**Kick-off: talking android in work overalls**

A stand builder wants a life-size android dressed as a utility worker for a customer's exhibition stand. It stands on fixed legs on its own platform, sees and hears a visitor, turns to them, speaks and gestures. More orders like this should follow: plan for 20 a year, each fitted to one customer's stand and dressed in that customer's workwear.

Targets:
- 35 powered axes, including the face. It must face a visitor up to 60° to either side. A glance across the eyes' range takes 0.2 s at most.
- Either hand carries a 1 kg prop with the arm held level. Staff put the prop in the hand.
- Adult size: 1.6 to 2.0 m from soles to headgear. It passes a door of 900 x 2,100 mm upright.
- Platform no larger than 550 x 850 mm. At most 110 kg in all; two people roll it from the van.
- Unbolted, it stays standing at a 10° tilt in any pose. Where the public can reach it, the builder will provide two M10 anchors in the floor.
- Supply 230 V through a standard C13 lead, rated 700 W. Visitors will touch the figure, so nothing in it may exceed 50 V.
- The builder's lectern has a stop button, 1.1 m up, on an M12 four-pole plug. It and a stop on the machine must end all motion. On a stop or a power cut nothing may drop suddenly.
- Finger gaps at elbow and armpit to ISO 13854 (25 mm).
- Indoors, up to 30 °C, eight hours a day.

Cost: €30,000 to build each, with no more than €20,000 for tooling altogether.

Processes, suppliers and layout are open.

**Design reasoning**

I share out the 35 axes first. The waist gets two (turn and tilt), the neck three, each arm six and the face eighteen. That leaves none for fingers, so the hands are fixed in a half-curled shape under a soft skin, and a prop is tied in.

**Standing unbolted**

The figure is tall and the platform narrow. I estimate 89 kg in all, with the centre of mass 0.57 m up. The feet stand 211 mm either side of the middle, and the worst pose moves the centre sideways by about 25 mm. It tips at atan(186/565), about 18°. A light base at the full 550 mm would also pass 10°, but a push at shoulder height would tip it at about 82 N. A 12 mm steel plate in the base weighs 30 kg and raises that to 89 × 9.81 × 0.186 / 1.5 = 108 N. A 25 mm plate would add 33 kg and break the 110 kg limit; 12 mm keeps 21 kg in hand for heavier workwear and tools.

The plate carries the leg posts, supplies, handle, four levelling feet, two ball castors and two wheels. A hexagon key through the deck and lid raises the feet, and the figure then rolls on a flat floor. The sheet-steel tub around it is a cover, which also holds the mains inlet and the stop and reset buttons.

Each leg is one square steel tube, 40 x 40 x 4, inside trouser and shoe. Strength is no issue: the 108 N push bends each post with 108 × 1.43 / 2 = 77 N m at its lower cable port, which makes about 22 N/mm² there, against 235 for the steel. Sway is. With 50 N at the shoulders, two posts give about 0.9 mm there, leaving out the plate's own bending. A 30 x 3 tube has a third of the stiffness and would nod visibly each time an arm stops.

**A waist that holds itself**

The neck turns ±50°, which isn't 60°, so the waist turns ±25° as well. A crossed roller ring carries the torso, and a 50:1 gearmotor drives it through 3:1 spur gears. With both arms out and loaded I estimate 3 kg m²; reaching 30°/s in 0.2 s takes about 8 N m of the 15 available. Cables pass through the middle of the ring.

Tilt is harder. At 12° forward with both arms level and loaded, trunk and head ask 17.5 × 9.81 × 0.33 × sin 12° = 12 N m, the arms 24 N m, and their forward shift 7 N m: 42 or 43 N m. A geared motor on the axis would need twice a shoulder drive's torque, and a brake. A self-locking screw actuator in front of the spine has a lever of 63 mm there, so it pushes with about 680 N of its 1,000 N, and it holds without power. The axis is rated 40 N m, so with both hands loaded it may go to this pose only now and then, and rest on the screw. It uses 17 mm of its 30 mm stroke.

**An arm with a kilogram at its end**

The prop sits 275 + 230 + 80 = 585 mm from the shoulder: 5.7 N m. With the arm's own weight I estimate 12 N m at the shoulder and 5 N m at the elbow. The compact 9 N m servo actuator suits the elbow but can't hold the shoulder. So pitch and roll use one module, four times per figure: a frameless motor of 0.3 N m, a 100:1 strain wave reducer rated 28 N m, and a driver board in the end. That is 30 N m before losses; I count on 20. The module is 60 mm long, so one fits in the chest on each side of the spine, and a failed one is changed whole.

Upper-arm twist sees the elbow's 5 N m when the forearm points sideways, against 7 rated. The wrist sees about 1.1 N m with the hand's own weight, against 1.5. The elbow has a ball bearing opposite its servo, and the forearm tube runs in two 6805 bearings, so those servos carry torque and little bending.

Arm brackets are sawn from aluminium angle with 8 mm legs and milled. The right elbow's pieces are the left's turned half a turn, which halves the number of different parts.

**Eighteen servos in a head 150 mm wide**

I could put the face motors in the chest and pull the skin by sheathed cables. But 18 sheaths would have to twist through the neck's 100° of yaw, and their friction would spoil small movements. Micro servos sit in the head instead, mostly in two 2 mm aluminium side plates, with flat links to eyes, lids and jaw. Ten slotted levers move brows, cheeks and lips; each gears its servo down 2.3 to 3.2 times.

The silicone skin is held by 17 steel anchors on magnets, so it peels off for service. The neck skin is tied to a ring that rolls and turns with the head, and only a nod stretches it. Rolled to 15°, the head asks about 1.3 N m of a 3 N m servo.

**Twenty a year**

Tooling decides the shells. Trunk and limbs have 21 in 16 shapes. Injection moulds at perhaps €5,000 each would cost €80,000, four times the allowance. Printed nylon needs none, and lets me put hollow screw posts inside the walls. Only the silicone skins get moulds: face, neck and two hands. The metal pieces are laser-cut and bent, or sawn, turned and milled from stock. Bearing seats that must line up are turned in one chucking where the piece allows it.

**Power and stopping**

Mains stays in the rear housing. A 24 V, 600 W supply feeds the figure through two contactors in series, and 2 x 4 mm² climbs the left leg post. Network and the motion controller's own 12 V climb the right one in a single 6 mm sleeve: a thin Ethernet cable, and 2 x 0.5 mm² from a fused output of the computer. A board on the spine fuses ten identical outlets, so plugs swapped between them do no harm. Either stop drops both contactors; the computer stays on, and motion returns only after a reset.

Four shoulder drives at rated current take 4 × 4.2 = 16.8 A, and both waist drives 8.5 A: already 25.3 A from a 25 A supply. So the controller rations large movements, and holds the sum to 21 A. A bigger supply would cost more and break the 700 W rating.

**Assembly and service**

The order is plate and tub, posts and shoes, pelvis and waist, spine with its boards, belly shells, arms link by link with their own shells, neck, head, the other shells, clothes. A hatch in the back uncovers fuses and limb plugs. The tilt actuator is the awkward one: the belly shells come off only with the arms raised.

**Against the brief**

- 35 axes: met. Facing 60°: met, 75° from neck and waist.
- Glance: 50° at 400°/s is 0.13 s; to be tested. Eye pitch asks about 500°/s of its servo, with little in hand.
- 1 kg, arm level: met on torque, 12 of 20 N m at the shoulder by estimated masses. Fixed fingers don't grip, so two hook-and-loop straps go in the box, and staff tie the prop in with one. Whether it holds 1 kg through the gestures must be tried.
- Height: met, about 1.78 m from the soles. Door: met, 1.87 m high and about 0.6 m wide with arms down.
- Platform: met, 470 x 769 mm. Mass: 89 kg estimated; to be weighed.
- Rolling from the van: missed on a ramp. The skirt clears the floor by only 5 mm, so it grounds at the ramp's edge and must be lifted over sills. The platform must stand higher, on larger castors and wheels; how much depends on the van's ramp, and the tipping sums then change.
- 10° tilt: about 18° by estimate; to be tested. A sideways push of some 108 N still tips it, so the plate has two holes for the M10 anchors.
- Supply: 230 V and C13 lead met. 700 W is met as rated output, 600 + 100 W, but not yet shown on the mains side. With losses full load would draw about 800 W there, so the controller holds the motor supply to 21 A: (21 × 24 + 100) × 800 / 700 = 690 W. The losses are estimated and only 10 W is left, so the final limit is set with a meter at the inlet.
- 50 V: met. The drives run on 24 V and the motion controller on 12 V. Feeding it through the Ethernet cable alone (PoE+) would save two wires, but bring up to 57 V DC up the right leg.
- Stops: the lectern's plug is met, with an M12 socket beside the machine's own button. Both end all powered motion, but ending all motion is missed, because a raised arm then sinks. Every arm and neck joint that its load can turn back needs a brake that closes without power, and that staff can release if someone is caught. Chest, shoulders, arms and neck need room for the longer drives, and the torque sums must take in their weight.
- No sudden drop: to be tested. The waist tilt locks. The arms have no brakes; shorted windings let them sink slowly. The head leans on a rubber bumper.
- Finger gap at the elbow: missed. Bent to 110°, the forearm's bracket comes within 14 mm of the elbow's, with only cloth over both. A limit of 80° would leave 28 mm, but the gestures must be worked out anew for it: one bends the right elbow to 95°.
- Finger gap at the armpit: met under power, 28 mm as drawn; to be gauged. With the arm 5° from hanging straight, it would have just 25 mm, and less with a shell printed slightly large, so the arm stays 7° out. After a stop the gap is missed: without brakes an arm can sink until the armpit has 17 mm.
- Eight hours at 30 °C: to be tested. The head's fan blows out through wig and cap.
- Seeing and hearing a visitor, and speaking: cameras, microphones and a 10 W loudspeaker are in the chest; to be tested.
- Each customer's own workwear: not shown, as only one set is drawn. Every new set must be opened at the back, get a window for the cameras, and be fitted to the moving figure.
- Build cost and tooling: not costed; quotes for parts, moulds and assembly must settle both before release. Tooling is the moulds for face, neck and hands. Printed shells, shared arm pieces, one shoulder module and fixed fingers serve it.

The model doesn't have the higher platform, the brakes, the elbow's limit or the prop's straps; all four must be worked out and added before release.

design.py (build123d, millimetres) builds the pieces and their assembly, and ends with product, the parts list, where each made piece names the folder of its shop programs. Its other words: bodies: what moves as one, the first standing still; joins: how the copies of a body hold; joints: a tree, each at 0 in the pose drawn; loops: pins that close a linkage; couples: gears, screws, belts and cables; cables: drawn only; order: each copy with the way it comes from, and how far; show: about six seconds of the product at work; slings: cloth or cord fast to two bodies; bends: pressed aside as the other moves; yearly: how many are made in a year; spec: the ratings, loads, sizes and flows of such a product; drives: what moves each axis; tools: tool points with their payload. Part 1 of 5:

FILE: design.py
"""Exhibition android in work overalls: 35 axes, fixed legs, on a steel platform."""

import functools
import math
from bisect import bisect
from collections import namedtuple
from contextlib import contextmanager

from build123d import *


# ---------------------------------------------------------------- skeleton
DECK_Z = 92
LEG_X, LEG_Y = 98, 18
PELVIS_Z = 1010  # underside of the pelvis plate
TILT_Z = 1130
SHOULDER_X, SHOULDER_Z = 192, 1490
UPPER_ARM, FOREARM = 275, 230
NECK_Y, NECK_ROLL_Z = 8, 1565
NECK = 128  # from the roll axis to the pitch axis
EYE_X, EYE_Y, EYE_Z, EYE_R = 32, -82, 45, 12  # from the head's pitch axis
JAW_Y, JAW_Z = -27, 0

NECK_POSE = dict(roll=-2, yaw=-11)
ARM_POSE = {
    "left": dict(pitch=-3, roll=13, twist=16, elbow=34, turn=50, wrist=0),
    "right": dict(pitch=0, roll=13.5, twist=0, elbow=25, turn=24, wrist=0),
}
SIDES = {"left": 1, "right": -1}

X, Y, Z = Vector(1, 0, 0), Vector(0, 1, 0), Vector(0, 0, 1)
CUT = Mode.SUBTRACT


def sin(degrees):
    return math.sin(math.radians(degrees))


def cos(degrees):
    return math.cos(math.radians(degrees))


def facing(point, way, across=None):
    """A place whose z points along way."""
    return Location(Plane(Vector(point), x_dir=across, z_dir=way))


def spot(frame, *point):
    return (frame * Pos(*point)).position


def heading(frame, way):
    return spot(frame, way) - frame.position


def arm_frames(side):
    """The six links of an arm. Each hangs along its own -z."""
    s, pose = SIDES[side], ARM_POSE[side]
    yoke = Pos(s * SHOULDER_X, 0, SHOULDER_Z) * Rot(-pose["pitch"], 0, 0)
    root = yoke * Rot(0, -s * pose["roll"], 0)
    upper = root * Rot(0, 0, s * pose["twist"])
    fore = upper * Pos(0, 0, -UPPER_ARM) * Rot(-pose["elbow"], 0, 0)
    wrist = fore * Rot(0, 0, -s * pose["turn"]) * Pos(0, 0, -FOREARM)
    return yoke, root, upper, fore, wrist, wrist * Rot(0, s * pose["wrist"], 0)


NECK_ROLL = Pos(0, NECK_Y, NECK_ROLL_Z) * Rot(0, NECK_POSE["roll"], 0)
HEAD = NECK_ROLL * Rot(0, 0, NECK_POSE["yaw"]) * Pos(0, 0, NECK)


# ---------------------------------------------------------------- features
def steps(a, b, count):
    return [a + (b - a) * k / (count - 1) for k in range(count)]


def circle_of(d, count, first=0):
    return [(d / 2 * cos(first + 360 * k / count), d / 2 * sin(first + 360 * k / count)) for k in range(count)]


def corners(w, h, x=0, y=0):
    return [(x + a * w / 2, y + b * h / 2) for a, b in ((-1, -1), (1, -1), (1, 1), (-1, 1))]


def rod(d, start, way, length):
    return Solid.make_cylinder(d / 2, length, Plane(Vector(start), z_dir=way))


def brick(x0, x1, y0, y1, z0, z1):
    return Solid.make_box(abs(x1 - x0), abs(y1 - y0), abs(z1 - z0), Plane((min(x0, x1), min(y0, y1), min(z0, z1))))


def holes(d, starts, way, depth):
    add([rod(d, p, way, depth) for p in starts], mode=CUT)


def level(points, z):
    return [(x, y, z) for x, y in points]


def outline(points, plane=Plane.XY):
    """A closed outline of lines; a corner (u, v, r) is rounded."""
    ends = []
    for before, here, after in zip(points[-1:] + points[:-1], points, points[1:] + points[:1]):
        p, r = Vector(here[:2]), here[2] if len(here) > 2 else 0
        a, b = (Vector(before[:2]) - p).normalized(), (Vector(after[:2]) - p).normalized()
        half = math.radians(a.get_angle(b)) / 2
        ends.append((p + a * (r / math.tan(half)), p + (a + b).normalized() * (r / math.sin(half) - r), p + b * (r / math.tan(half))) if r else (p, None, p))
    edges = []
    for (a, mid, b), (c, _, _) in zip(ends, ends[1:] + ends[:1]):
        edges += [Edge.make_three_point_arc(a, mid, b)] if mid is not None else []
        edges += [Edge.make_line(b, c)] if (c - b).length > 1e-6 else []
    return plane * Face(Wire(edges))


def rounded(w, h, r, x=0, y=0, plane=Plane.XY):
    return outline([(*p, r) for p in corners(w, h, x, y)], plane)


def link_outline(a, b, ra, rb, plane=Plane.XY):
    """Two circles and the tangents between them."""
    a, b = Vector(a), Vector(b)
    u = (b - a).normalized()
    lean = (ra - rb) / (b - a).length
    left, right = (u * lean + Z.cross(u) * (k * math.sqrt(1 - lean * lean)) for k in (1, -1))
    edges = [Edge.make_three_point_arc(a + left * ra, a - u * ra, a + right * ra), Edge.make_line(a + right * ra, b + right * rb),
             Edge.make_three_point_arc(b + right * rb, b + u * rb, b + left * rb), Edge.make_line(b + left * rb, a + left * ra)]
    return plane * Face(Wire(edges))


def pad(face, way, mode=Mode.ADD):
    extrude(face, amount=Vector(way).length, dir=Vector(way).normalized(), mode=mode)


def spin(profile, mode=Mode.ADD):
    """Revolves a profile of (diameter, z) about z."""
    revolve(outline([(d / 2, *rest) for d, *rest in profile], Plane.XZ), Axis.Z, mode=mode)


def side_plane(x):
    """Sketches in y and z."""
    return Plane.YZ.offset(x)


def front_plane(y):
    """Sketches in x and z."""
    return Plane.XZ.offset(-y)


# ---------------------------------------------------------------- sculpted forms
class Table:
    """Smooth curves through rows that never overshoot them; the first column is the argument."""

    def __init__(self, rows):
        self.rows, self.keys = rows, [r[0] for r in rows]
        rates = [[(v - u) / (b[0] - a[0]) for u, v in zip(a, b)] for a, b in zip(rows, rows[1:])]
        self.slopes = [rates[0], *([2 * p * q / (p + q) if p * q > 0 else 0 for p, q in zip(a, b)] for a, b in zip(rates, rates[1:])), rates[-1]]

    def __call__(self, key):
        k = min(max(bisect(self.keys, key) - 1, 0), len(self.keys) - 2)
        h = self.keys[k + 1] - self.keys[k]
        t = (key - self.keys[k]) / h
        return [(1 + 2 * t) * (1 - t) ** 2 * a + t * (1 - t) ** 2 * h * p + t * t * (3 - 2 * t) * b + t * t * (t - 1) * h * q
                for a, b, p, q in zip(self.rows[k], self.rows[k + 1], self.slopes[k], self.slopes[k + 1])][1:]


def ridge(u, v, u0, v0, u1, v1, width):
    """1 on the line from (u0, v0) to (u1, v1), fading over width."""
    du, dv = u1 - u0, v1 - v0
    k = min(max(((u - u0) * du + (v - v0) * dv) / (du * du + dv * dv or 1), 0), 1)
    return math.exp(-((u - u0 - k * du) ** 2 + (v - v0 - k * dv) ** 2) / width ** 2)


class Form:
    """A body along z from rows (z, x0, x1, y0, y1, n): n is 2 for an ellipse, 3 for a full section.
    t is the angle round it, 0 in front and 90 at +x. Folds are (t0, z0, t1, z1, height, width)."""

    def __init__(self, rows, folds=(), girth=1.0):
        self.rows, self.table, self.folds, self.girth = rows, Table(rows), folds, girth

    def plain(self, t, z):
        x0, x1, y0, y1, n = self.table(z)
        r = (abs(sin(t)) ** n + abs(cos(t)) ** n) ** (-1 / n) / 2
        return Vector((x0 + x1) / 2 + (x1 - x0) * r * sin(t), (y0 + y1) / 2 - (y1 - y0) * r * cos(t), z)

    def normal(self, t, z):
        return (self.plain(t + 0.5, z) - self.plain(t - 0.5, z)).cross(self.plain(t, z + 0.2) - self.plain(t, z - 0.2)).normalized()

    def at(self, t, z, lift=0.0):
        g = self.girth
        lift += sum(h * ridge(((t - a + 180) % 360 - 180) * g, z, 0, z0, (b - a) * g, z1, w) for a, z0, b, z1, h, w in self.folds)
        return self.plain(t, z) + self.normal(t, z) * lift

    def find(self, start, way):
        """The (t, z) at which a ray from inside leaves the form."""
        lo, hi = 0, 300
        for _ in range(22):
            p = Vector(start) + Vector(way) * ((lo + hi) / 2)
            x0, x1, y0, y1, n = self.table(min(max(p.Z, self.rows[0][0]), self.rows[-1][0]))
            u, v = (2 * p.X - x0 - x1) / (x1 - x0), (2 * p.Y - y0 - y1) / (y1 - y0)
            lo, hi = ((lo + hi) / 2, hi) if abs(u) ** n + abs(v) ** n < 1 and p.Z <= self.rows[-1][0] + 1e-6 else (lo, (lo + hi) / 2)
        return math.degrees(math.atan2(u, -v)), p.Z

    def front(self, x, z):
        return self.find((x, sum(self.table(z)[2:4]) / 2, z), -Y)

    def levels(self, z0, z1, step):
        """Heights at even steps along the surface."""
        fine = steps(z0, z1, 400)
        run = [0]
        for a, b in zip(fine, fine[1:]):
            run.append(run[-1] + math.hypot(b - a, max(abs(u - v) for u, v in zip(self.table(a)[:4], self.table(b)[:4]))))
        along = Table(list(zip(run, fine)))
        return [along(s)[0] for s in steps(0, run[-1], sections(run[-1], step))]

    def solid(self, z0, z1, lift=0.0, step=14, count=32, ruled=False):
        rings = [[self.at(t, z, lift) for t in turn(count)] for z in self.levels(z0, z1, step)]
        for ring, z in ((rings[0], z0), (rings[-1], z1)):
            ring[:] = [Vector(p.X, p.Y, z) for p in ring]
        return lofted(rings, ruled)


def sections(length, step):
    """How many sections a loft takes: with 6 k + 2 it stays cubic."""
    return 6 * max(round((length / step - 2) / 6), 1) + 2 if length > 4 * step else 4


def turn(count, first=-180):
    return [first + 360 * k / count for k in range(count)]


def curve(points, closed):
    """A spline through points; a closed one is two halves that meet smoothly."""
    n = len(points)
    if not closed:
        return [Edge.make_spline(points, parameters=[float(k) for k in range(n)])]
    ways = [(points[k + 1] - points[k - 1]) * (2 / 3) - (points[k + 2] - points[k - 2]) / 12 for k in (0, n // 2)]
    halves = (points[:n // 2 + 1], ways), (points[n // 2:] + points[:1], ways[::-1])
    return [Edge.make_spline(half, ends, parameters=[float(k) for k in range(len(half))], scale=False) for half, ends in halves]


def lofted(rings, ruled=False):
    return Solid.make_loft([Wire(curve(r, True)) for r in rings], ruled)


def sheet(place, grid, under, over, closed=False, ruled=True):
    """A skin between two lifts off a surface: place(u, v, lift) over a grid of rows of (u, v)."""
    inner, outer = ([curve([place(*uv, lift) for uv in row], closed) for row in grid] for lift in (under, over))
    skin = lambda rows: list(Shell.make_loft([Wire(edges) for edges in rows]).faces())
    band = lambda one, two: [Face.make_surface_from_curves(a, b) for a, b in zip(one, two)]
    faces = skin(outer)
    if not closed:
        faces += skin(inner)
        return Solid(Shell(faces + band(faces[0].edges(), faces[1].edges())))
    lining = [f for a, b in zip(inner, inner[1:]) for f in band(a, b)] if ruled else skin(inner)
    return Solid(Shell(faces + lining + band(outer[0], inner[0]) + band(outer[-1], inner[-1])))


def patch(form, rows, under, over, across=9, step=10):
    """A panel sewn on the front of a form, from rows (z, x0, x1)."""
    edge = Table(rows)
    grid = [[form.front(x, z) for x in steps(*edge(z), across)] for z in steps(rows[0][0], rows[-1][0], sections(rows[-1][0] - rows[0][0], step))]
    return sheet(form.at, grid, under, over)


def shaped(*solids, less=()):
    """A piece from sculpted bodies, less others."""
    with BuildPart() as piece:
        for solid in solids:
            add(solid, clean=False)
        for solid in less:
            add(solid, mode=CUT, clean=False)
    return piece.part


def other_side(shape):
    return shape.mirror(Plane.YZ)


# ---------------------------------------------------------------- clothes
CLOTH = 1.5
WAIST_Z, BAND_Z = 1100, 1138  # the seams below and above the overalls' waistband
TROUSER_ROWS = [(148, 42, 170, -56, 94, 2.3), (200, 36, 180, -60, 96, 2.2), (280, 37, 186, -60, 100, 2.2), (400, 29, 185, -64, 102, 2.2), (525, 25, 181, -68, 98, 2.2),
                (645, 23, 176, -72, 98, 2.2), (750, 18, 168, -80, 104, 2.3), (820, 9, 166, -88, 110, 2.4), (860, -1, 167, -94, 114, 2.5), (900, -42, 168, -100, 118, 2.5),
                (950, -122, 167, -106, 118, 2.6), (990, -164, 164, -108, 113, 2.6), (1050, -157, 157, -108, 104, 2.6), (1100, -150, 150, -107, 98, 2.7)]
TROUSER_FOLDS = {
    "left": [(-60, 305, 10, 255, 5, 13), (10, 255, 60, 340, 4, 13), (-45, 240, 20, 222, 4, 13), (0, 236, 70, 250, -3, 13), (5, 300, 45, 410, 3, 15), (-20, 470, 55, 620, 3, 20),
             (-55, 590, -25, 490, -3, 18), (-30, 690, 45, 770, 3, 17), (-65, 790, -15, 735, 3, 13), (-50, 815, 15, 825, -2, 12), (120, 560, 220, 520, -4, 16), (130, 240, 230, 275, 4, 15)],
    "right": [(45, 365, -20, 280, 4, 13), (50, 280, -45, 250, 4, 13), (-60, 315, -10, 250, 3, 13), (40, 230, -30, 226, -2, 16), (-15, 450, -35, 610, 3, 22), (35, 680, -25, 668, -3, 13),
              (-50, 740, -10, 700, 3, 14), (-60, 830, -5, 780, 2, 13), (120, 520, 220, 560, -4, 16), (130, 275, 230, 240, 4, 15)],
}
TROUSER = {side: Form(TROUSER_ROWS, folds, 1.35) for side, folds in TROUSER_FOLDS.items()}
HEM = Table([(0, 174), (60, 163), (120, 152), (180, 150)])
HEM_LEVELS, SIDE_SEAM, SEAM_T = steps(150, 174, 8), (92, 98), 1
LEG_LEVELS = [*HEM_LEVELS, *steps(182, WAIST_Z, 60)]
SHIRT_ROWS = [(1100, -146.5, 146.5, -103.5, 94.5, 2.7), (1150, -143, 143, -107, 95, 2.7), (1190, -146, 146, -111, 98, 2.7), (1230, -158, 158, -115, 103, 2.7), (1290, -166, 166, -119, 109, 2.7),
              (1340, -164, 164, -122, 112, 2.7), (1400, -168, 168, -123, 114, 2.7), (1440, -182, 182, -119, 113, 2.6), (1480, -205, 205, -111, 108, 2.4), (1515, -221, 221, -98, 100, 2.3),
              (1535, -219, 219, -88, 95, 2.3), (1549, -198, 198, -78, 93, 2.3), (1560, -156, 156, -69, 92, 2.2), (1572, -116, 116, -61, 92, 2.1), (1587, -87, 87, -55, 92, 2), (1602, -68, 68, -52, 92, 2)]
SHIRT_FOLDS = [(78, 1228, 108, 1228, 15, 26), (-108, 1240, -78, 1240, 10, 28), (62, 1380, 72, 1280, 4, 14), (-62, 1380, -70, 1280, 4, 14), (14, 1455, 30, 1350, 3, 15),
               (-14, 1490, -20, 1350, 3, 16), (-30, 1470, -33, 1360, -2, 14), (150, 1480, 160, 1360, 3, 18), (-150, 1480, -160, 1360, 3, 18)]
SHIRT = Form(SHIRT_ROWS, SHIRT_FOLDS, 2.6)
NECKLINE = Table([(0, 1558), (30, 1570), (60, 1590), (90, 1598), (180, 1600)])
COLLAR_TOP = Table([(0, 1567), (12, 1575), (35, 1597), (60, 1610), (90, 1619), (180, 1632)])
COLLAR_EDGE = Table([(14, 26, 1548), (40, 42, 1562), (70, 70, 1574), (90, 90, 1577), (130, 132, 1580), (180, 180, 1584)])  # t at the fold; t and z on the shirt
BIB_TOP = Table([(0, 1315), (25, 1322), (46, 1326), (52, 1296), (59, 1235), (70, 1195), (90, 1184), (115, 1195), (135, 1262), (152, 1320), (180, 1325)])
BIB_UNDER, BIB_OVER = 2, 2 + CLOTH
BIB_POCKET, POCKET_T, PEN_POCKET_TOP = [(1142, 40, 110), (1162, 27, 124), (1278, 23, 129)], 2.5, 1222  # z, and the x of both edges
STRAP_W = 34
STRAP_PATH = Table([(0, 112, 1320, 0), (1, 127, 1380, 0), (2, 147, 1445, 0), (3, 163, 1480, 25), (4, 173, 1480, 58), (5, 175, 1480, 90), (6, 168, 1480, 122), (7, 150, 1480, 155), (8, 105, 1420, 180), (9, 52, 1318, 180)])
BUCKLE_AT, BUCKLE_LEAN = (128, 1383), 15
BUTTON_Z, SIDE_BUTTON_Z = (1546, 1480, 1400), 1168
SLEEVE_ROWS = [(-470, -38, 38, -39, 39, 2), (-424, -39, 39, -39, 39, 2), (-413, -45, 47, -47, 47, 2), (-390, -49, 54, -52, 53, 2), (-350, -49, 51, -52, 54, 2), (-300, -51, 51, -53, 57, 2),
               (-260, -57, 61, -56, 61, 2), (-200, -56, 59, -60, 62, 2), (-130, -53, 56, -62, 62, 2), (-60, -52, 56, -60, 60, 2), (0, -57, 58, -57.5, 57.5, 2),
               *((57.5 * sin(a), -57.5 * cos(a), 58 * cos(a), -57.5 * cos(a), 57.5 * cos(a), 2) for a in (15, 30, 45, 60, 72, 82))]
SLEEVE_FOLDS = {
    "left": [(-60, -215, 30, -275, 6, 11), (-20, -232, 70, -215, 5, 10), (-70, -270, 10, -305, 5, 10), (20, -255, 110, -280, 5, 12), (-10, -330, 90, -315, -3, 9), (-60, -335, 20, -365, 6, 10),
             (20, -360, 120, -375, 8, 13), (-80, -385, 10, -400, 4, 9), (-30, -60, -50, -190, 3, 14), (35, -70, 25, -190, -3, 14), (150, -330, 240, -380, 5, 12), (160, -100, 200, -220, 4, 16)],
    "right": [(70, -235, -20, -300, 5, 11), (-70, -250, -20, -290, 4, 11), (80, -300, -30, -365, 6, 10), (100, -345, 30, -372, 6, 10), (-80, -345, -30, -405, 7, 11), (-10, -395, 70, -405, 3, 9),
              (-35, -50, -55, -230, 4, 13), (15, -70, 0, -230, -3, 13), (150, -380, 240, -330, 5, 12), (160, -220, 200, -100, 4, 16)],
}
SLEEVE = {side: Form(SLEEVE_ROWS, folds, 0.95) for side, folds in SLEEVE_FOLDS.items()}
SLEEVE_TOP, ABOVE_ELBOW, BELOW_ELBOW, CUFF_TOP, CUFF_END = 56.5, -180, -338, -423, -470
CUFF_TAB = 41.6  # the face of its overlap, which carries the button
BELT_W, BELT_Z, BELT_SLOPE = 48, 1042, (0.2, 0.17)


def worn(side, shape):
    """Clothes are drawn for the left and mirrored."""
    return shape if side == "left" else other_side(shape)


def over_shoe(t, z):
    """The leg's lower end rides up on the instep."""
    return t, z + (HEM(min(abs(t), 360 - t))[0] - 150) * max(0, 1 - (z - 150) / 150)


def trouser_leg(side):
    grid = [[over_shoe(t, z) for t in turn(40, -105)] for z in LEG_LEVELS]
    return worn(side, shaped(sheet(TROUSER[side].at, grid, -CLOTH, 0, True), less=[brick(-300, 0, -200, 200, 700, 1200)]))


def make_trouser_leg_left():
    return trouser_leg("left")


def make_trouser_leg_right():
    return trouser_leg("right")


def hem(side):
    grid = [[over_shoe(t, z) for t in turn(40, -105)] for z in HEM_LEVELS]
    return worn(side, shaped(sheet(TROUSER[side].at, grid, 0, CLOTH, True, False)))


def make_hem_left():
    return hem("left")


def make_hem_right():
    return hem("right")


def side_seam(side):
    """Felled, from the hem to the belt."""
    grid = [[over_shoe(t, z) for t in steps(*SIDE_SEAM, 4)] for z in steps(HEM_LEVELS[-1], BELT_Z + SIDES[side] * 15 - 8, 56)]
    return worn(side, shaped(sheet(TROUSER[side].at, grid, 0, SEAM_T)))


def make_side_seam_left():
    return side_seam("left")


def make_side_seam_right():
    return side_seam("right")


def knee_patch(side):
    grid = [[(t, z) for t in steps(-82, 82, 21)] for z in steps(442, 672, 14)]
    return worn(side, shaped(sheet(TROUSER[side].at, grid, 0, CLOTH)))


def make_knee_patch_left():
    return knee_patch("left")


def make_knee_patch_right():
    return knee_patch("right")


def make_thigh_pocket():
    """Three compartments, sewn side by side."""
    form, top, seams = TROUSER["left"], 1000, (0.25, 0.6)
    def place(u, k, lift):
        z = top - k * (136 - 220 * max(0.14 - u, 0))
        t0 = form.front(30 + (top - z) * 0.12, z)[0]
        return form.at(t0 + (92 - t0) * u, z, lift * (0.3 if min(abs(u - s) for s in seams) < 0.01 else 1))
    return shaped(sheet(place, [[(u, k) for u in steps(0, 1, 41)] for k in steps(0, 1, 8)], 0, 3.5))


def make_waistband():
    return shaped(sheet(SHIRT.at, [[(t, z) for t in turn(48)] for z in steps(WAIST_Z, BAND_Z, 4)], BIB_UNDER, BIB_OVER, True))


def make_bib():
    grid = [[(t, BAND_Z + (BIB_TOP(abs(t))[0] - BAND_Z) * k) for t in turn(96)] for k in steps(0, 1, 14)]
    return shaped(sheet(SHIRT.at, grid, BIB_UNDER, BIB_OVER, True))


def bib_pocket(s):
    return shaped(patch(SHIRT, [(z, *sorted((s * a, s * b))) for z, a, b in BIB_POCKET], BIB_OVER, BIB_OVER + POCKET_T, 11, 7))


def make_bib_pocket_left():
    return bib_pocket(1)


def make_bib_pocket_right():
    return bib_pocket(-1)


def make_pen_pocket():
    """On the right bib pocket, divided by a seam."""
    edges = Table(BIB_POCKET)
    def place(u, z, lift):
        inner, outer = edges(z)
        return SHIRT.at(*SHIRT.front(-inner - (outer - inner) * u, z), BIB_OVER + POCKET_T + lift * (0.25 if abs(u - 0.5) < 0.01 else 1))
    return shaped(sheet(place, [[(u, z) for u in steps(0, 1, 41)] for z in steps(BIB_POCKET[0][0], PEN_POCKET_TOP, 14)], 0, 2))


def make_zip():
    with BuildPart() as tape:
        add(patch(SHIRT, [(BAND_Z + 1, -7, 7), (1313, -7, 7)], BIB_OVER, BIB_OVER + 2, 4, 14))
        top = SHIRT.at(0, 1300, BIB_OVER)
        pad(rounded(9, 36, 3, 0, 1292, front_plane(top.Y - 0.8)), -Y * 4.5)
        holes(4.5, [(0, top.Y - 3.5, 1280)], -Y, 3)
    return tape.part


def make_fly():
    """The zip's lower part, over the seam between the legs."""
    form = TROUSER["left"]
    def place(x, z, lift):
        return Vector(x, form.at(*form.front(7, z)).Y - lift, z)
    return shaped(sheet(place, [[(x, z) for x in steps(-7, 7, 4)] for z in steps(915, WAIST_Z, 14)], 0, 2))


def make_waist_zip():
    return shaped(patch(SHIRT, [(WAIST_Z + 0.5, -7, 7), (BAND_Z + 0.5, -7, 7)], BIB_OVER, BIB_OVER + 2, 4))


def strap(s):
    grid = []
    for k in steps(0, 9, 44):
        x, z, angle = STRAP_PATH(k)
        grid.append([SHIRT.find((s * (x + u), 0, z), (0, -cos(angle), sin(angle))) for u in steps(-STRAP_W / 2, STRAP_W / 2, 5)])
    return shaped(sheet(SHIRT.at, grid, 0.1, BIB_UNDER))


def make_strap_left():
    return strap(1)


def make_strap_right():
    return strap(-1)


def on_shirt(t, z, lift, lean=0):
    normal = SHIRT.normal(t, z)
    return facing(SHIRT.at(t, z, lift), normal, Z.cross(normal)) * Rot(0, 0, lean)


def make_buckle():
    """Side-release buckle for 34 mm webbing."""
    with BuildPart() as buckle:
        pad(outline([(-21, -28, 3), (21, -28, 3), (21, -16), (16, -10, 3), (16, 2, 3), (22, 8), (22, 32, 3), (-22, 32, 3), (-22, 8), (-16, 2, 3), (-16, -10, 3), (-21, -16)]), Z * 8)
        chamfer(buckle.faces().sort_by(Axis.Z)[-1].edges(), 1.2)
        for y in (-23, 20, 27):
            add(brick(-17.5, 17.5, y - 1.5, y + 1.5, 2, 9), mode=CUT)
        add(brick(-25, 25, 11, 12, 6.5, 9), mode=CUT)
        pad(rounded(41, 12, 3, 0, -4, Plane.XY.offset(2)), Z * 4)
    return buckle.part


def make_button():
    with BuildPart() as button:
        spin([(0, 0), (11, 0), (11, 2.5, 0.8), (8, 2.5), (7, 1.8), (0, 1.8)])
        holes(1.2, level(corners(2.6, 2.6), 0), Z, 3)
    return button.part


def sleeve_surface(side):
    """The straight sleeve, laid along the arm and round its elbow."""
    s, pose, root = SIDES[side], ARM_POSE[side], arm_frames(side)[1]
    hinge = Axis((0, 0, -UPPER_ARM), (cos(s * pose["twist"]), sin(s * pose["twist"]), 0))
    to_world = Plane(root).from_local_coords
    def place(t, z, lift):
        p, k = SLEEVE[side].at(t, z, lift), min(max((70 - UPPER_ARM - z) / 140, 0), 1)
        return to_world(Vector(s * p.X, p.Y, p.Z + UPPER_ARM).rotate(Axis((0, 0, 0), hinge.direction), -pose["elbow"] * k * k * (3 - 2 * k)) + hinge.position)
    return place


@functools.cache
def sleeve_head(side, lift, end):
    k = 1 + lift / SLEEVE_TOP
    rows = [(z * k if z > 0 else z, *(v * k for v in sizes), n) for z, *sizes, n in SLEEVE_ROWS]
    return arm_frames(side)[1] * worn(side, Form(rows, SLEEVE_FOLDS[side], 0.95).solid(end, SLEEVE_TOP + lift, 0, 12, 36))


def upper_sleeve(side):
    return shaped(sleeve_head(side, 0, ABOVE_ELBOW), less=[sleeve_head(side, -CLOTH, ABOVE_ELBOW - 2), SHIRT.solid(1260, 1590, 0, 14, 64)])


def make_upper_sleeve_left():
    return upper_sleeve("left")


def make_upper_sleeve_right():
    return upper_sleeve("right")


def sleeve_length(side, z0, z1):
    return shaped(sheet(sleeve_surface(side), [[(t, z) for t in turn(36)] for z in steps(z0, z1, sections(z1 - z0, 7))], -CLOTH, 0, True))


def make_elbow_sleeve_left():
    return sleeve_length("left", BELOW_ELBOW, ABOVE_ELBOW)


def make_elbow_sleeve_right():
    return sleeve_length("right", BELOW_ELBOW, ABOVE_ELBOW)


def make_lower_sleeve_left():
    return sleeve_length("left", CUFF_TOP, BELOW_ELBOW)


def make_lower_sleeve_right():
    return sleeve_length("right", CUFF_TOP, BELOW_ELBOW)


def make_cuff():
    """Buttoned tight round the forearm's shell."""
    top, end = CUFF_TOP + UPPER_ARM, CUFF_END + UPPER_ARM
    with BuildPart() as cuff:
        spin([(73.8, end), (79, end, 1), (81, top, 1), (76, top), (73.8, top - 4)])
        pad(rounded(16, top - end - 2, 3, 0, (top + end) / 2, side_plane(CUFF_TAB)), -X * 3)
    return cuff.part


@functools.cache
def shirt_body():
    grid = [[(t, z + (NECKLINE(abs(t))[0] - 1600) * max(0, (z - 1500) / 100)) for t in turn(64)] for z in SHIRT.levels(BAND_Z + 4, 1600, 13)]
    armholes = [sleeve_head(side, -CLOTH, ABOVE_ELBOW - 2) for side in SIDES]
    return shaped(sheet(SHIRT.at, grid, -CLOTH, 0, True, False), less=[*armholes, sensor_window()])


def beyond_strap(s):
    """The seam of a side panel lies under the strap."""
    return Solid.extrude(outline([(s * 60, 1120), (s * 176, 1610), (s * 300, 1610), (s * 300, 1120)], front_plane(-150)), Y * 300)


def make_shirt():
    return shaped(shirt_body(), less=[beyond_strap(1), beyond_strap(-1)])


def shirt_side(s):
    with BuildPart() as panel:
        add(shirt_body(), clean=False)
        add(beyond_strap(s), mode=Mode.INTERSECT, clean=False)
    return panel.part


def make_shirt_side_left():
    return shirt_side(1)


def make_shirt_side_right():
    return shirt_side(-1)


def make_placket():
    return shaped(patch(SHIRT, [(1300, -15, 15), (1556, -15, 15)], 0, 1.2, 5, 14))


def collar_fold(t, lift=0):
    return Vector((67 + lift) * sin(t), 19 - (75 + lift) * cos(t), COLLAR_TOP(abs((t + 180) % 360 - 180))[0])


def make_collar_stand():
    def place(t, k, lift):
        foot = SHIRT.at(t, NECKLINE(abs(t))[0]) + Vector(sin(t), -cos(t), 0) * lift
        return foot + (collar_fold(t, lift) - foot) * k
    return shaped(sheet(place, [[(t, k) for t in turn(60)] for k in steps(0.02, 1, 4)], -CLOTH, 0, True))


def make_collar():
    def place(t, k, lift):
        around, z = COLLAR_EDGE(min(t, 360 - t))
        top, edge = collar_fold(t, 0.1 + lift), SHIRT.at(around if t <= 180 else -around, z, 1.5 + lift)
        return top + (edge - top) * k + Vector(sin(t), -cos(t), 0.5) * (10 * k * (1 - k))
    return shaped(sheet(place, [[(t, k) for t in steps(14, 346, 49)] for k in steps(0, 1, 6)], 0, 2))


def make_belt():
    def place(t, v, lift):
        p = TROUSER["left"].plain(abs(t), BELT_Z)
        z = BELT_Z + v + BELT_SLOPE[0] * math.copysign(p.X, t) * (0.5 + 0.5 * sin(t)) + BELT_SLOPE[1] * p.Y * cos(t) ** 2
        p = TROUSER["left"].at(abs(t), z, lift + 2 * math.exp(-(t / 20) ** 2))
        return Vector(math.copysign(p.X, t), p.Y, p.Z)
    return shaped(sheet(place, [[(t, v) for t in turn(48)] for v in steps(-BELT_W / 2, BELT_W / 2, 4)], 0.1, 3, True))


# ---------------------------------------------------------------- shoes
SOLE_H, SOLE_GRIP, TOE_OUT = 26, 51, 4
SOLE_PLAN = [(0, -228), (28, -219), (47, -188), (53, -140), (49, -85), (43, -30), (42, 20), (34, 52), (0, 68), (-34, 52), (-42, 20), (-42, -30), (-48, -85), (-54, -140), (-48, -190), (-28, -220)]
SHOE_ROWS = [(-224, 10, 6), (-218, 25, 16), (-205, 37, 24), (-185, 45, 29), (-140, 50, 35), (-100, 47, 42), (-62, 43, 48), (-30, 40, 62), (20, 39, 64), (45, 34, 62), (58, 23, 58), (64, 8, 50)]  # y, half width, height
SHOE = Table(SHOE_ROWS)
LACE_Y, EYELET_D = (-132, -116, -100, -84, -68), 8
QUARTER = Table([(-176, 82), (-144, 14), (-58, 14), (-34, 58), (50, 62)])  # y, and its upper edge's angle from the instep
FLANGE_W, FLANGE_L, FLANGE_T = 60, 100, 8
POST, POST_WALL = 40, 4


def shoe_point(y, angle, lift=0):
    half, high = SHOE(y)
    r = (abs(sin(angle)) ** 2.5 + abs(cos(angle)) ** 2.5) ** (-1 / 2.5)
    return Vector((half + lift) * r * sin(angle), y, SOLE_H + (high + lift) * r * cos(angle))


def shoe_last(lift, ys):
    arcs = [Edge.make_spline([shoe_point(y, a, lift) - Z * (1 if abs(a) == 90 else 0) * (1 - lift) for a in steps(-90, 90, 13)], parameters=[float(k) for k in range(13)]) for y in ys]
    return Solid.make_loft([Wire([a, Edge.make_line(a @ 1, a @ 0)]) for a in arcs])


def make_sole():
    with BuildPart() as sole:
        pad(Face(Wire([Edge.make_spline([Vector(p) for p in SOLE_PLAN], periodic=True)])), Z * SOLE_H)
        fillet(sole.edges().filter_by(lambda e: e.length > 100), 2)
        add([rod(SOLE_GRIP, (0, 0, -1), Z, 30), brick(-0.3, 0.3, 0, 80, -1, 30)], mode=CUT)  # it grips the corners of the post
    return sole.part


def make_shoe():
    ys = [-224, -222, -218, -212, -205, -195, *range(-180, 31, 15), 42, 51, 58, 62, 64]
    with BuildPart() as upper:
        add(shoe_last(0, ys))
        add(shoe_last(-2.5, ys[2:-2]), mode=CUT, clean=False)
        add(brick(-70, 70, -240, 80, 0, SOLE_H), mode=CUT, clean=False)
        pad(rounded(62, 84, 24, 0, 6, Plane.XY.offset(SOLE_H + 20)), Z * 60, CUT)
    return upper.part


def quarter(s):
    """A side panel, sewn over the vamp."""
    return shaped(sheet(shoe_point, [[(y, s * a) for a in steps(QUARTER(y)[0], 88, 9)] for y in steps(QUARTER.keys[0], QUARTER.keys[-1], 44)], 0, SEAM_T))


def make_quarter_left():
    return quarter(1)


def make_quarter_right():
    return quarter(-1)


def make_lacing():
    """The two facings with their eyelets, and the lace that crosses between them."""
    with BuildPart() as lacing:
        for s in (1, -1):
            add(sheet(shoe_point, [[(y, s * a) for a in steps(16, 44, 6)] for y in steps(-142, -60, 8)], SEAM_T, 2.2), clean=False)
        for y in LACE_Y:
            lace = lambda u, a: (y + u + a * 0.12 * (-1) ** (y // 16), a)
            add(sheet(shoe_point, [[lace(u, a) for a in steps(-30, 30, 7)] for u in steps(-3, 3, 3)], 1.5, 4), clean=False)
            for a in (-31, 31):
                foot, top = (shoe_point(*lace(0, a), lift) for lift in (1.7, 3))
                add(rod(EYELET_D, foot, top - foot, 1.4), clean=False)
    return lacing.part


# ---------------------------------------------------------------- tool belt
POUCH = Pos(-86, -113, 1005) * Rot(0, 0, -14) * Rot(0, 1, 0)  # its back, which lies on the right thigh
DRIVERS = [(-10, -22, 88, 1), (-16, -50, 30, 0), (-52, -44, 16, 0), (-47, -72, -12, 0), (-23, -75, -14, 0), (4, -74, -8, 0), (44, -58, -18, 0)]  # x, y, top, large
DRIVER_D, DRIVER_L = (21, 27), (86, 110)
HAMMER_AT = (26, -106, -84)
SPANNER_AT = (52, -16, 48)


def make_pouch():
    with BuildPart() as pouch:
        pad(outline([(-48, 84, 8), (88, 70, 8), (92, -30, 10), (30, -200, 14), (-88, -186, 14), (-84, -40, 10), (-54, 0, 10)], front_plane(0)), -Y * 5)
        pad(outline([(-76, -36), (86, -36), (72, -130, 20), (30, -194, 12), (-82, -180, 12)], front_plane(-5)), -Y * 58)
        pad(outline([(-62, -60), (66, -60), (60, -130, 20), (22, -182, 12), (-64, -172, 12)], front_plane(-63)), -Y * 25)
        for x, y, top, large in DRIVERS:
            holes(DRIVER_D[large] + 0.6, [(x, y, top - DRIVER_L[large])], Z, 200)
            holes(7, [(x, y, top - DRIVER_L[large])], -Z, 51)
        x, y, z = DRIVERS[0][:3]
        add(rod(33, (x, y, z - DRIVER_L[1] - 20), Z, 52) - rod(DRIVER_D[1] + 0.6, (x, y, z - DRIVER_L[1]), Z, 60) - rod(7, (x, y, z - 200), Z, 200))
        x, y, z = SPANNER_AT
        add(brick(x - 12, x + 12, y - 5, y + 5, z - 121, 0), mode=CUT)
        x, y, z = HAMMER_AT
        pad(rounded(48, 38, 12, x, y + 2, Plane.XY.offset(z - 58)), Z * 24)
        pad(rounded(33, 25, 11, x, y, Plane.XY.offset(z - 60)), Z * 30, CUT)
        for z in (62, 22):
            add(rod(8, (78, -5, z - 6), -Y, 2))
    return pouch.part


def make_pouch_hanger():
    """A fold of webbing between the pouch and the belt"""
    with BuildPart() as hanger:
        pad(u_section(6.2, 2, 2, 32, 0, Plane((-14, 5.1, 0), x_dir=Y, z_dir=X)), X * 44)
    return hanger.part


def screwdriver_grip(large):
    d, length = DRIVER_D[large], DRIVER_L[large]
    with BuildPart() as grip:
        spin([(0, -length - 50), (5, -length - 46), (5, -length), (d - 3, -length), (d - 1, -length + 8), (d - 6, -length + 20, 20), (d, -length + 40, 30), (d, -20), (0, -20)])
    return grip.part


def screwdriver_cap(large):
    d = DRIVER_D[large]
    with BuildPart() as cap:
        spin([(0, -20), (d, -20), (d - 1, 0, d * 0.42), (0, 0)])
    return cap.part


def make_screwdriver():
    return screwdriver_grip(0)


def make_screwdriver_cap():
    return screwdriver_cap(0)


def make_large_screwdriver():
    return screwdriver_grip(1)


def make_large_screwdriver_cap():
    return screwdriver_cap(1)


def make_hammer_head():
    """DIN 1041, 800 g."""
    with BuildPart() as head:
        pad(outline([(-46, -34), (28, -34), (68, -20, 2), (68, -14, 2), (28, 0), (-46, 0)], front_plane(16)), -Y * 32)
        chamfer(head.faces().sort_by(Axis.X)[0].edges(), 2.5)
        pad(rounded(28, 18, 8.5, plane=Plane.XY.offset(-35)), Z * 36, CUT)
    return head.part


def handle_loft(rows):
    return Solid.make_loft([Wire([Edge.make_ellipse(a, b, Plane.XY.offset(z))]) for z, a, b in rows])


def make_hammer_shaft():
    with BuildPart() as shaft:
        pad(rounded(28, 18, 8.5, plane=Plane.XY.offset(1)), -Z * 36)
        add(handle_loft([(-34, 15, 11), (-70, 15, 11), (-110, 14, 10.5), (-150, 14, 10.5)]))
    return shaft.part


def make_hammer_grip():
    with BuildPart() as grip:
        add(handle_loft([(-150, 14.5, 11), (-190, 15, 11.5), (-220, 15.5, 12), (-250, 16, 12)]))
        fillet(grip.faces().sort_by(Axis.Z)[0].edges(), 4)
    return grip.part


def make_spanner():
    """Open-ended, 24 mm."""
    with BuildPart() as spanner:
        add(rod(50, (0, 3.5, 0), -Y, 7))
        pad(link_outline((0, -10), (0, -110), 10, 11, front_plane(2.5)), -Y * 5)
        pad(link_outline((1, 2), (14, 40), 12, 12.2, front_plane(5)), -Y * 10, CUT)
    return spanner.part


# ---------------------------------------------------------------- face, hair and cap, from the head's pitch axis
SKIN = 2.4
SKIN_FOOT, SKIN_TOP = -86, 146
SKIN_CROWN = [(-84, 152), (110, 14), (110, 152)]  # the skin ends under the wig
HEAD_ROWS = [(-90, -59, 59, -53, 79, 2.1), (-83, -59, 59, -57, 78, 2.1), (-77, -59, 59, -71, 77, 2), (-71, -59.5, 59.5, -87, 76, 1.9), (-61, -61, 61, -98, 75, 1.95), (-45, -66, 66, -100, 73, 2.15),
             (-20, -71, 71, -101, 72, 2.38), (0, -74, 74, -100, 75, 2.45), (25, -75, 75, -98, 84, 2.5), (45, -75, 75, -97, 90, 2.55), (66, -75, 75, -101, 93, 2.6), (90, -75, 75, -99, 93, 2.5),
             (115, -70, 70, -92, 87, 2.35), (135, -60, 60, -81, 75, 2.25), (150, -46, 46, -63, 58, 2.15), (161, -26, 26, -38, 33, 2), (165, -9, 9, -14, 10, 2)]
JAW_LINE = [(s * a, z0, s * b, z1, h, w) for s in (1, -1) for a, z0, b, z1, h, w in ((42, -76, 88, -46, -3, 13), (88, -46, 98, 0, -1, 12), (42, -56, 82, -28, 1.5, 13))]
SKULL = Form(HEAD_ROWS, JAW_LINE, 1.2)
# Swells and hollows of the face, (x0, z0, x1, z1, height, width), on both sides
FACE_BONES = [(22, 46, 38, 46, -5, 13), (8, 63, 44, 64, 3, 10), (40, 16, 50, 22, 4, 17), (0, -58, 4, -58, 3.5, 17), (0, -18, 8, -18, 3, 20)]
FACE_FLESH = [(23, 9, 35, -14, -1.3, 4.5), (32, 12, 42, -4, 2.5, 12), (0, -38, 10, -39, -2, 7), (30, -20, 31, -21, -1.8, 4), (22, 32, 42, 31, -0.9, 3.5), (0, -3, 0, -10, -1, 3),
              (22, 56, 43, 55, -0.8, 2.4), (0, 92, 30, 91, -0.4, 2.6), (0, 102, 26, 101, -0.4, 2.6)]
NOSE = Table([(-3, 0, 10), (1, 4, 10), (4, 15, 10.5), (9, 23, 12.5), (15, 26, 13), (22, 23, 12), (32, 16, 11), (44, 9, 10), (54, 4, 9), (66, 0, 11)])  # z, height, half width
NOSE_WING = (14, 9, 13, 8.5)  # x, z, height, radius
MOUTH_Z, MOUTH_W = -21, 27
LIPS = [(5, 4.4, 4.2), (-6, 5.2, 5.2)]  # from the mouth's line: middle, height, half width
LID_IN, LID_OUT = 12.5, 13.6
EAR_AT = Pos(72, 7, 38) * Rot(0, 5, 0) * Rot(0, 0, -19) * Rot(-12, 0, 0)
EAR_RIM = [(2, 33), (13, 29), (19, 16), (18, 0), (12, -15), (5, -28), (-3, -32), (-9, -25), (-11, -8), (-12, 10), (-9, 26)]
HAIRLINE = Table([(0, 123), (28, 122), (42, 116), (52, 98), (62, 76), (74, 58), (82, 56), (88, 74), (100, 77), (112, 60), (122, 16), (140, -2), (180, -14)])
CAP_RIM = Table([(0, 141), (10, 140.4), (30, 134), (60, 113), (90, 88), (120, 66), (150, 48), (180, 42)])
HAIR, KNIT = 3, 3.5


def mouth_line(x):
    return MOUTH_Z + 2 * (x / MOUTH_W) ** 2


def face_point(t, z, lift=0.0, flesh=False):
    """The skin's outside with flesh; without, the bone under it at that lift."""
    p, front = SKULL.at(t, z, lift), min(max((75 - abs(t)) / 20, 0), 1)
    x, z = abs(p.X), p.Z
    out = sum(h * ridge(x, z, a, b, c, d, w) for a, b, c, d, h, w in FACE_BONES)
    if flesh:
        out += sum(h * ridge(x, z, a, b, c, d, w) for a, b, c, d, h, w in FACE_FLESH) + 1.2 * ridge(x, z, 0, -30, 20, 0, 34)
        high, half = NOSE(min(max(z, -3), 66))
        wing = NOSE_WING[2] * math.exp(-(((x - NOSE_WING[0]) ** 2 + (z - NOSE_WING[1]) ** 2) / NOSE_WING[3] ** 2) ** 1.6)
        out += ((high * math.exp(-(x / half) ** 2.4)) ** 3 + wing ** 3) ** (1 / 3)
        taper = max(1 - (x / (MOUTH_W + 2)) ** 2, 0)
        out += sum(h * taper * math.exp(-((z - mouth_line(x) - mid * (0.4 + 0.6 * taper)) / w) ** 2) for mid, h, w in LIPS)
    y = p.Y - out * front
    globe = LID_OUT + 0.5 + SKIN + lift
    over = EYE_Y - globe + ((x - EYE_X) ** 2 + (z - EYE_Z) ** 2) / (2 * globe)
    return Vector(p.X, y - 1.2 * math.log1p(math.exp(min((y - over) / 1.2, 60))) * front if abs(t) < 60 and y - over > -20 else y, p.Z)


FACE_TURN = Table([(-1, -180), (-0.8, -100), (-0.62, -52), (-0.3, -17), (0, 0), (0.3, 17), (0.62, 52), (0.8, 100), (1, 180)])
FACE_LEVEL = Table([(0, -90), (0.1, -70), (0.2, -42), (0.47, 12), (0.78, 68), (1, 150)])


@functools.cache
def head_body(lift, z0, z1, flesh=False):
    """The head from z0 to z1, its sections closest at the lips and eyes."""
    count, rows = (104, 92) if flesh else (64, 50)
    k0, k1 = (next(k for k in steps(0, 1.1, 1101) if FACE_LEVEL(k)[0] >= z) for z in (z0, z1))
    heights = [FACE_LEVEL(k)[0] for k in steps(k0, k1, sections(k1 - k0, 1 / rows))]
    rings = [[face_point(FACE_TURN(t / 180)[0], z, lift, flesh) for t in turn(count)] for z in (z0, *heights[1:-1], z1)]
    for ring, z in ((rings[0], z0), (rings[-1], z1)):
        ring[:] = [Vector(p.X, p.Y, z) for p in ring]
    return lofted(rings)


def ear():
    """One loft: from the root out to the rim, and back down into the bowl."""
    rows = [(-6, 0.6, -2, 0), (-3, 0.6, -2, 0), (0, 0.62, -2, 0), (3, 0.7, -1.5, 0), (5.5, 0.88, 0, 0), (8, 1, 0, 0), (10.5, 0.98, 0, 0), (11.8, 0.88, 0, 0), (11, 0.77, 0, 0.5), (9.4, 0.69, 0, 1.5),
            (9.2, 0.59, 0, 1), (9.6, 0.48, -0.5, 0), (8.2, 0.36, -1, -1), (6.4, 0.22, -1.5, -2)]
    return EAR_AT * lofted([[Vector(x, y * k + dy, z * k + dz) for y, z in EAR_RIM] for x, k, dy, dz in rows])


def eye_opening():
    lids = [[(19, 43.5), (25, 49.5), (33, 51.5), (41, 49), (46, 44.5)], [(46, 44.5), (40, 40), (32, 38.8), (25, 40), (19, 43.5)]]
    return Solid.extrude(Face(Wire([Edge.make_spline([Vector(x, -120, z) for x, z in lid]) for lid in lids])), Y * 38)


def mouth_opening():
    lips = [[Vector(k * x, -130, mouth_line(x) + k * 0.7 * (1.3 - (x / MOUTH_W) ** 2)) for x in steps(-MOUTH_W, MOUTH_W, 7)] for k in (1, -1)]
    edges = [Edge.make_spline(lips[0]), Edge.make_line(lips[0][-1], lips[1][0]), Edge.make_spline(lips[1]), Edge.make_line(lips[1][-1], lips[0][0])]
    return Solid.extrude(Face(Wire(edges)), Y * 50)


@functools.cache
def face_outside():
    return shaped(head_body(0, SKIN_FOOT, SKIN_TOP, True), ear(), other_side(ear()))


def face_room():
    return head_body(-SKIN, SKIN_FOOT - 2, SKIN_TOP + 2)


def face_openings():
    crown = Solid.extrude(outline(SKIN_CROWN, side_plane(-100)), X * 200)
    return [eye_opening(), other_side(eye_opening()), mouth_opening(), crown]


def make_face_skin():
    with BuildPart() as skin:
        add(face_outside(), clean=False)
        add(face_room(), mode=CUT, clean=False)
        add(face_openings(), mode=CUT, clean=False)
    return skin.part


# The neck's foot stands free inside the collar, on a ring that rolls and turns with the head: only a nod stretches the skin
RING_R, RING_FOOT, RING_TOP, NECK_STRETCH = 57, -152, -138, 0.3


def neck_point(t, z, lift):
    k = min(max((z - RING_TOP) / (SKIN_FOOT - RING_TOP), 0), 1)
    foot, top = Vector(sin(t), -cos(t), 0) * (RING_R - NECK_STRETCH + SKIN + lift), SKULL.at(t, SKIN_FOOT, lift)
    p = foot + (top - foot) * (k * k * (3 - 2 * k))
    return Vector(p.X, p.Y, z)


def make_neck_skin():
    return shaped(sheet(neck_point, [[(t, z) for t in turn(32)] for z in steps(RING_FOOT, SKIN_FOOT, 14)], -SKIN, 0, True))


def make_wig():
    def place(t, z, lift):
        return SKULL.at(t, z, lift + (0.35 * cos(t * 30) if lift > 1 else 0))
    grid = [[(t, (low := HAIRLINE(abs(t))[0] + 1.2 * cos(t * 30) * cos(t * 7) * (1 - k)) + (161 - low) * sin(90 * k)) for t in turn(60)] for k in steps(0, 1, 14)]
    return shaped(sheet(place, grid, 0, HAIR, True))


def make_eyebrow_left():
    line = Table([(13, 60, 1.6), (20, 61.5, 2.6), (34, 63.5, 2.5), (46, 62, 2), (55, 57, 0.8)])
    def place(x, v, lift):
        z, half = line(x)
        return face_point(*SKULL.front(x, z + v * half), 0, True) - Y * lift
    return shaped(sheet(place, [[(x, v) for x in steps(13, 55, 12)] for v in steps(-1, 1, 4)], 0, 1))


def make_eyebrow_right():
    return other_side(make_eyebrow_left())


def make_cap():
    """Rib knit, with a turned-up brim."""
    ribs = 56
    def place(t, k, lift):
        rim = CAP_RIM(abs(t))[0]
        doubled, crown = 1 / (1 + math.exp((k - 0.42) * 50)), 5 * sin(90 * k) ** 2
        outside = crown + 2.2 * doubled - 2 * math.exp(-k * 40) + 0.35 * cos(t * ribs) * (1 - k)
        return SKULL.at(t, rim + (164.8 - rim) * sin(90 * k), lift + (outside if lift > HAIR + 1 else min(k * k * 20, crown + 1.6)))
    knit = sheet(place, [[(t, k) for t in turn(2 * ribs)] for k in steps(0, 0.9, 20)], HAIR - 0.1, HAIR + KNIT, True)
    with BuildPart() as cap:
        add(knit)
        add(Pos(0, 2, 172) * Solid.make_cone(28, 18, 4), clean=False)
    return cap.part


# ---------------------------------------------------------------- hands, from the wrist's axis; drawn for the left, the palm toward -x
GLOVE = 2.2
GLOVE_TOP, CORE_TOP = 48, -22
PALM = Form([(-97, -6, 7, -33, 32, 2.8), (-92, -11, 12, -40, 39, 3), (-82, -15, 16, -45, 44, 3.2), (-66, -19, 18, -46, 45, 3), (-44, -25, 20, -43, 41, 2.6), (-22, -27, 22, -37, 35, 2.5),
             (0, -24, 24, -31, 31, 2.4), (22, -26, 26, -30, 30, 2.3), (38, -28.2, 28.2, -28.2, 28.2, 2), (52, -28.2, 28.2, -28.2, 28.2, 2)])
FINGERS = [(-31.5, -83, 88, 10.6, -6), (-9.8, -85, 97, 10.6, -1), (11.4, -83, 91, 10.2, 4), (31.2, -79, 72, 9.2, 9)]  # y and z of the knuckle, length, radius, spread
CURL = {"left": [(12, 40, 30), (18, 46, 28), (24, 46, 22), (30, 44, 18)], "right": [(8, 24, 16), (6, 20, 16), (10, 26, 16), (22, 34, 18)]}
THUMB = {"left": [(-3, -10, -14, 17), (-17, -25, -33, 19), (-36, -40, -47, 14), (-49, -47, -68, 12), (-51, -48, -92, 10.5)],
         "right": [(-3, -10, -14, 17), (-16, -24, -32, 19), (-33, -34, -47, 13.5), (-50, -40, -62, 12), (-65, -44, -80, 10.5)]}

def digit(joints, lift):
    """A finger through its joints (x, y, z, radius), with a round tip."""
    path = Edge.make_spline([Vector(j[:3]) for j in joints])
    radius = Table([(k / (len(joints) - 1), j[3]) for k, j in enumerate(joints)])
    tip = joints[-1][3] + lift
    rows = [(path @ k, path % k, radius(k)[0] + lift) for k in steps(0, 1, 16)]
    rows += [(path @ 1 + path % 1 * (tip * sin(a)), path % 1, tip * cos(a)) for a in (25, 45, 62, 77)]
    rings = [[p + (Y.cross(way).normalized() * cos(a) + way.cross(Y.cross(way)).normalized() * sin(a)) * r for a in turn(8)] for p, way, r in rows]
    return Solid.make_loft([Wire([Edge.make_spline(ring, periodic=True, parameters=steps(0, 8, 9))]) for ring in rings])


def finger_joints(side):
    for (y, z, length, r, spread), curl in zip(FINGERS, CURL[side]):
        p, angle = Vector(2.5, y, z), 0
        joints = [(2, y * 0.86, z + 16, r - 2), (*p, r)]
        for share, bend, slim in zip((0.45, 0.28, 0.18), curl, (0.93, 0.85, 0.78)):
            angle += bend
            p += Vector(-sin(angle), sin(spread), -cos(angle)) * (length * share)
            joints.append((*p, r * slim))
        yield joints


@functools.cache
def hand_body(side, lift, top):
    digits = [digit(joints, lift) for joints in (THUMB[side], *finger_joints(side))]
    return worn(side, shaped(PALM.solid(-97 - lift, top, lift, 8, 24), *digits))


def hand_skin(side):
    return shaped(hand_body(side, 0, GLOVE_TOP), less=[hand_body(side, -GLOVE, GLOVE_TOP + 2)])


def make_hand_skin_left():
    return hand_skin("left")


def make_hand_skin_right():
    return hand_skin("right")


# ---------------------------------------------------------------- chest sensor
SENSOR_Y = -121  # its face
SENSOR_OUTLINE = [(38, 1490, 4), (44, 1503, 3), (134, 1516, 12), (131, 1436, 10), (106, 1438), (66, 1452, 8)]
SENSOR_BASE = [(37.2, 1490, 4), (45.5, 1521.3, 5), (134.8, 1517.5, 12), (131.7, 1435.3, 10), (106, 1437.3), (65.5, 1451.3, 8)]  # its window
SENSOR_POCKET = [(34.5, 1489, 6), (43.5, 1524, 7), (137.4, 1520, 14), (134.2, 1432.6, 12), (105.6, 1434.7), (64, 1449, 10)]
SENSOR_ROOM = [(41.5, 1490, 2), (46, 1500.5, 2), (131.4, 1513, 9), (128.6, 1438.8, 7), (106.5, 1440.5), (67.6, 1454.2, 6)]


def sensor_window():
    return Solid.extrude(outline(SENSOR_BASE, front_plane(-140)), Y * 100)


# ---------------------------------------------------------------- holes and standard parts
PITCH = {2: 0.4, 2.5: 0.45, 3: 0.5, 4: 0.7, 5: 0.8, 6: 1, 8: 1.25, 10: 1.5}
CLEAR = {2: 2.4, 2.5: 2.9, 3: 3.4, 4: 4.5, 5: 5.5, 6: 6.6, 8: 9, 10: 11}
CAP_HEAD = {2: (3.8, 1.5), 2.5: (4.5, 2), 3: (5.5, 2.5), 4: (7, 3), 5: (8.5, 4), 6: (10, 5), 8: (13, 6)}  # ISO 4762: head, key
TAPPING = {2.2: (4.2, 1.8, 1.7), 2.9: (5.5, 2.4, 2.3)}  # head, its height, pilot hole
BEARINGS = {"684": (4, 9, 4, 5.6), "6001": (12, 28, 8, 17.1), "6800": (10, 19, 5, 12.9), "6802": (15, 24, 5, 17.9), "6805": (25, 37, 7, 28.8)}
LEAD_IN, POST_FLOOR = 0.5, 3
EDGE_BREAK = 0.3  # on cut edges of steel that a hand meets
SOCKET_DEPTH, BUS_PLUG = 4, 8  # round plugs
GLUE_GAP = 0.02  # bearings slide into their seats, and retaining compound holds them

# kind: drill, tap, ream (all through), blind (tapped), dowel (blind and reamed), counterbore, countersink, seat (bored, with a lead-in), socket (of a bought unit, with its keyway)
Hole = namedtuple("Hole", "kind d starts way depth")


def machine(table):
    for kind, d, starts, way, depth in table:
        if kind == "countersink":
            add([Solid.make_cone(d / 2, 0, d / 2, Plane(Vector(p), z_dir=way)) for p in starts], mode=CUT)
            continue
        holes(d, starts, way, depth)
        if kind == "blind":
            holes(d - PITCH[d], starts, way, depth + 2 * PITCH[d])
        if kind == "dowel":
            add([Solid.make_cone(d / 2, 0, 0.3 * d, Plane(Vector(p) + way * depth, z_dir=way)) for p in starts], mode=CUT)
        if kind == "socket":
            holes(d / 3, [Vector(p) + Plane(Vector(p), z_dir=way).x_dir * (d / 2) for p in starts], way, depth)
        if kind == "seat":
            add([Solid.make_cone(d / 2 + LEAD_IN, d / 2, LEAD_IN, Plane(Vector(p), z_dir=way)) for p in starts], mode=CUT)


def threads(table):
    """The tapped holes of a bought unit."""
    return [{"male": False, "d": h.d, "pitch": PITCH[h.d], "from": list(p), "to": list(Vector(p) + h.way * h.depth)} for h in table if h.kind in ("tap", "blind") for p in h.starts]


def socket(d, way, *mouths):
    """Keyed sockets that look along way."""
    return Hole("socket", d, mouths, -way, SOCKET_DEPTH)


def plate(face, way, table=()):
    with BuildPart() as piece:
        pad(face, way)
        machine(table)
    return piece.part


def deburred(blank, pick):
    """A laser-cut blank with the edges broken that pick gives."""
    with BuildPart() as piece:
        add(blank)
        chamfer(pick(piece.part), EDGE_BREAK)
    return piece.part


def both_rims(axis, mouths=False):
    """Picks the edges of the two faces that lie furthest apart along axis: their outlines, and with mouths their holes too."""
    return lambda part: [edge for face in (part.faces().sort_by(axis)[k] for k in (0, -1)) for edge in (face if mouths else face.outer_wire()).edges()]


def turned(profile, table=()):
    with BuildPart() as piece:
        spin(profile)
        machine(table)
    return piece.part


def block(x0, x1, y0, y1, z0, z1, table=(), r=2):
    return plate(rounded(x1 - x0, y1 - y0, r, (x0 + x1) / 2, (y0 + y1) / 2, Plane.XY.offset(z0)), Z * (z1 - z0), table)


def hexagon(across, z):
    return outline(circle_of(across / cos(30), 6), Plane.XY.offset(z))


def screw(profile, key, top, deep):
    with BuildPart() as piece:
        spin(profile)
        pad(hexagon(key, top), -Z * deep, CUT)
    return piece.part


def make_screw(d, length):
    head, key = CAP_HEAD[d]
    return screw([(0, -length), (d, -length), (d, 0), (head, 0), (head, 0.9 * d), (head - 0.2 * d, d), (0, d)], key, d, 0.55 * d)


def make_button_screw(d, length):
    return screw([(0, -length), (d, -length), (d, 0), (1.9 * d, 0), (1.8 * d, 0.2 * d), (d, 0.55 * d), (0, 0.55 * d)], 0.65 * d, 0.55 * d, 0.35 * d)


def make_countersunk_screw(d, length):
    return screw([(0, -length), (d, -length), (d, -0.62 * d), (2.24 * d, 0), (0, 0)], 0.65 * d, 0, 0.45 * d)


def make_set_screw(d, length):
    return screw([(0, -length), (0.78 * d, -length), (d, 0.12 * d - length), (d, 0), (0, 0)], d / 2, 0, 0.4 * d)


def make_tapping_screw(d, length):
    head, high, _ = TAPPING[d]
    return screw([(0, -length), (0.2 * d, -length), (d, 0.8 * d - length), (d, 0), (head, 0), (head, 0.58 * high), (0.66 * head, high), (0, high)], 0.6 * d, high, 0.6 * high)


NUTS = {3: (5.5, 2.4, 4), 4: (7, 3.2, 5), 5: (8, 4.7, 6.2), 6: (10, 5.2, 7), 10: (16, 8.4, 11.4)}  # ISO 10511: across flats, height of the hexagon and of the collar


def make_nut(d):
    across, high, top = NUTS[d]
    with BuildPart() as nut:
        pad(hexagon(across, 0), Z * high)
        spin([(0, high), (0.94 * across, high), (0.8 * across, top), (0, top)])
        holes(d, [(0, 0, 0)], Z, top)
    return nut.part


def make_stud(d, length):
    return turned([(0, 0), (d, 0), (d, length - 0.12 * d), (0.76 * d, length), (0, length)])


def make_clinch_nut():
    return turned([(3, -0.9), (STANDOFF_D, -0.9), (STANDOFF_D, 0), (6.3, 0), (6.3, 1.5), (3, 1.5)])


def shoulder_screw(d, thread, reach, head, high, key):
    """ISO 7379, with a shoulder 25 long."""
    return screw([(0, -reach), (thread, -reach), (thread, 0), (d, 0), (d, 25), (head, 25), (head, 25 + high), (0, 25 + high)], key, 25 + high, 0.6 * high)


def ring(inside, outside, z0, z1):
    return [(inside, z0), (outside, z0), (outside, z1), (inside, z1)]


def make_dowel(d, length):
    edge = max(0.2, d / 10)
    return turned([(0, 0), (d - 2 * edge, 0), (d, edge), (d, length - edge), (d - 2 * edge, length), (0, length)])


def make_magnet(d, length):
    return turned([(0, 0), (d - 0.3, 0), (d, 0.2), (d, length - 0.2), (d - 0.3, length), (0, length)])


def make_retaining_clip():
    """DIN 6799 for a groove of 2.3 mm; it is open toward +x."""
    with BuildPart() as clip:
        spin(ring(2.3, 6, 0, 0.6))
        pad(outline([(0, -0.97), (0.7, -0.97), (3, -1.3), (3, 1.3), (0.7, 0.97), (0, 0.97)]), Z * 0.6, CUT)
    return clip.part


def make_inner_ring(name):
    bore, _, width, shoulder = BEARINGS[str(name)]
    return turned(ring(bore, shoulder, 0, width))


def make_outer_ring(name):
    _, outside, width, shoulder = BEARINGS[str(name)]
    return turned([(shoulder + 0.1, 0.3), (outside * 0.88, 0.3), (outside * 0.88, 0), (outside, 0), (outside, width), (outside * 0.88, width), (outside * 0.88, width - 0.3), (shoulder + 0.1, width - 0.3)])
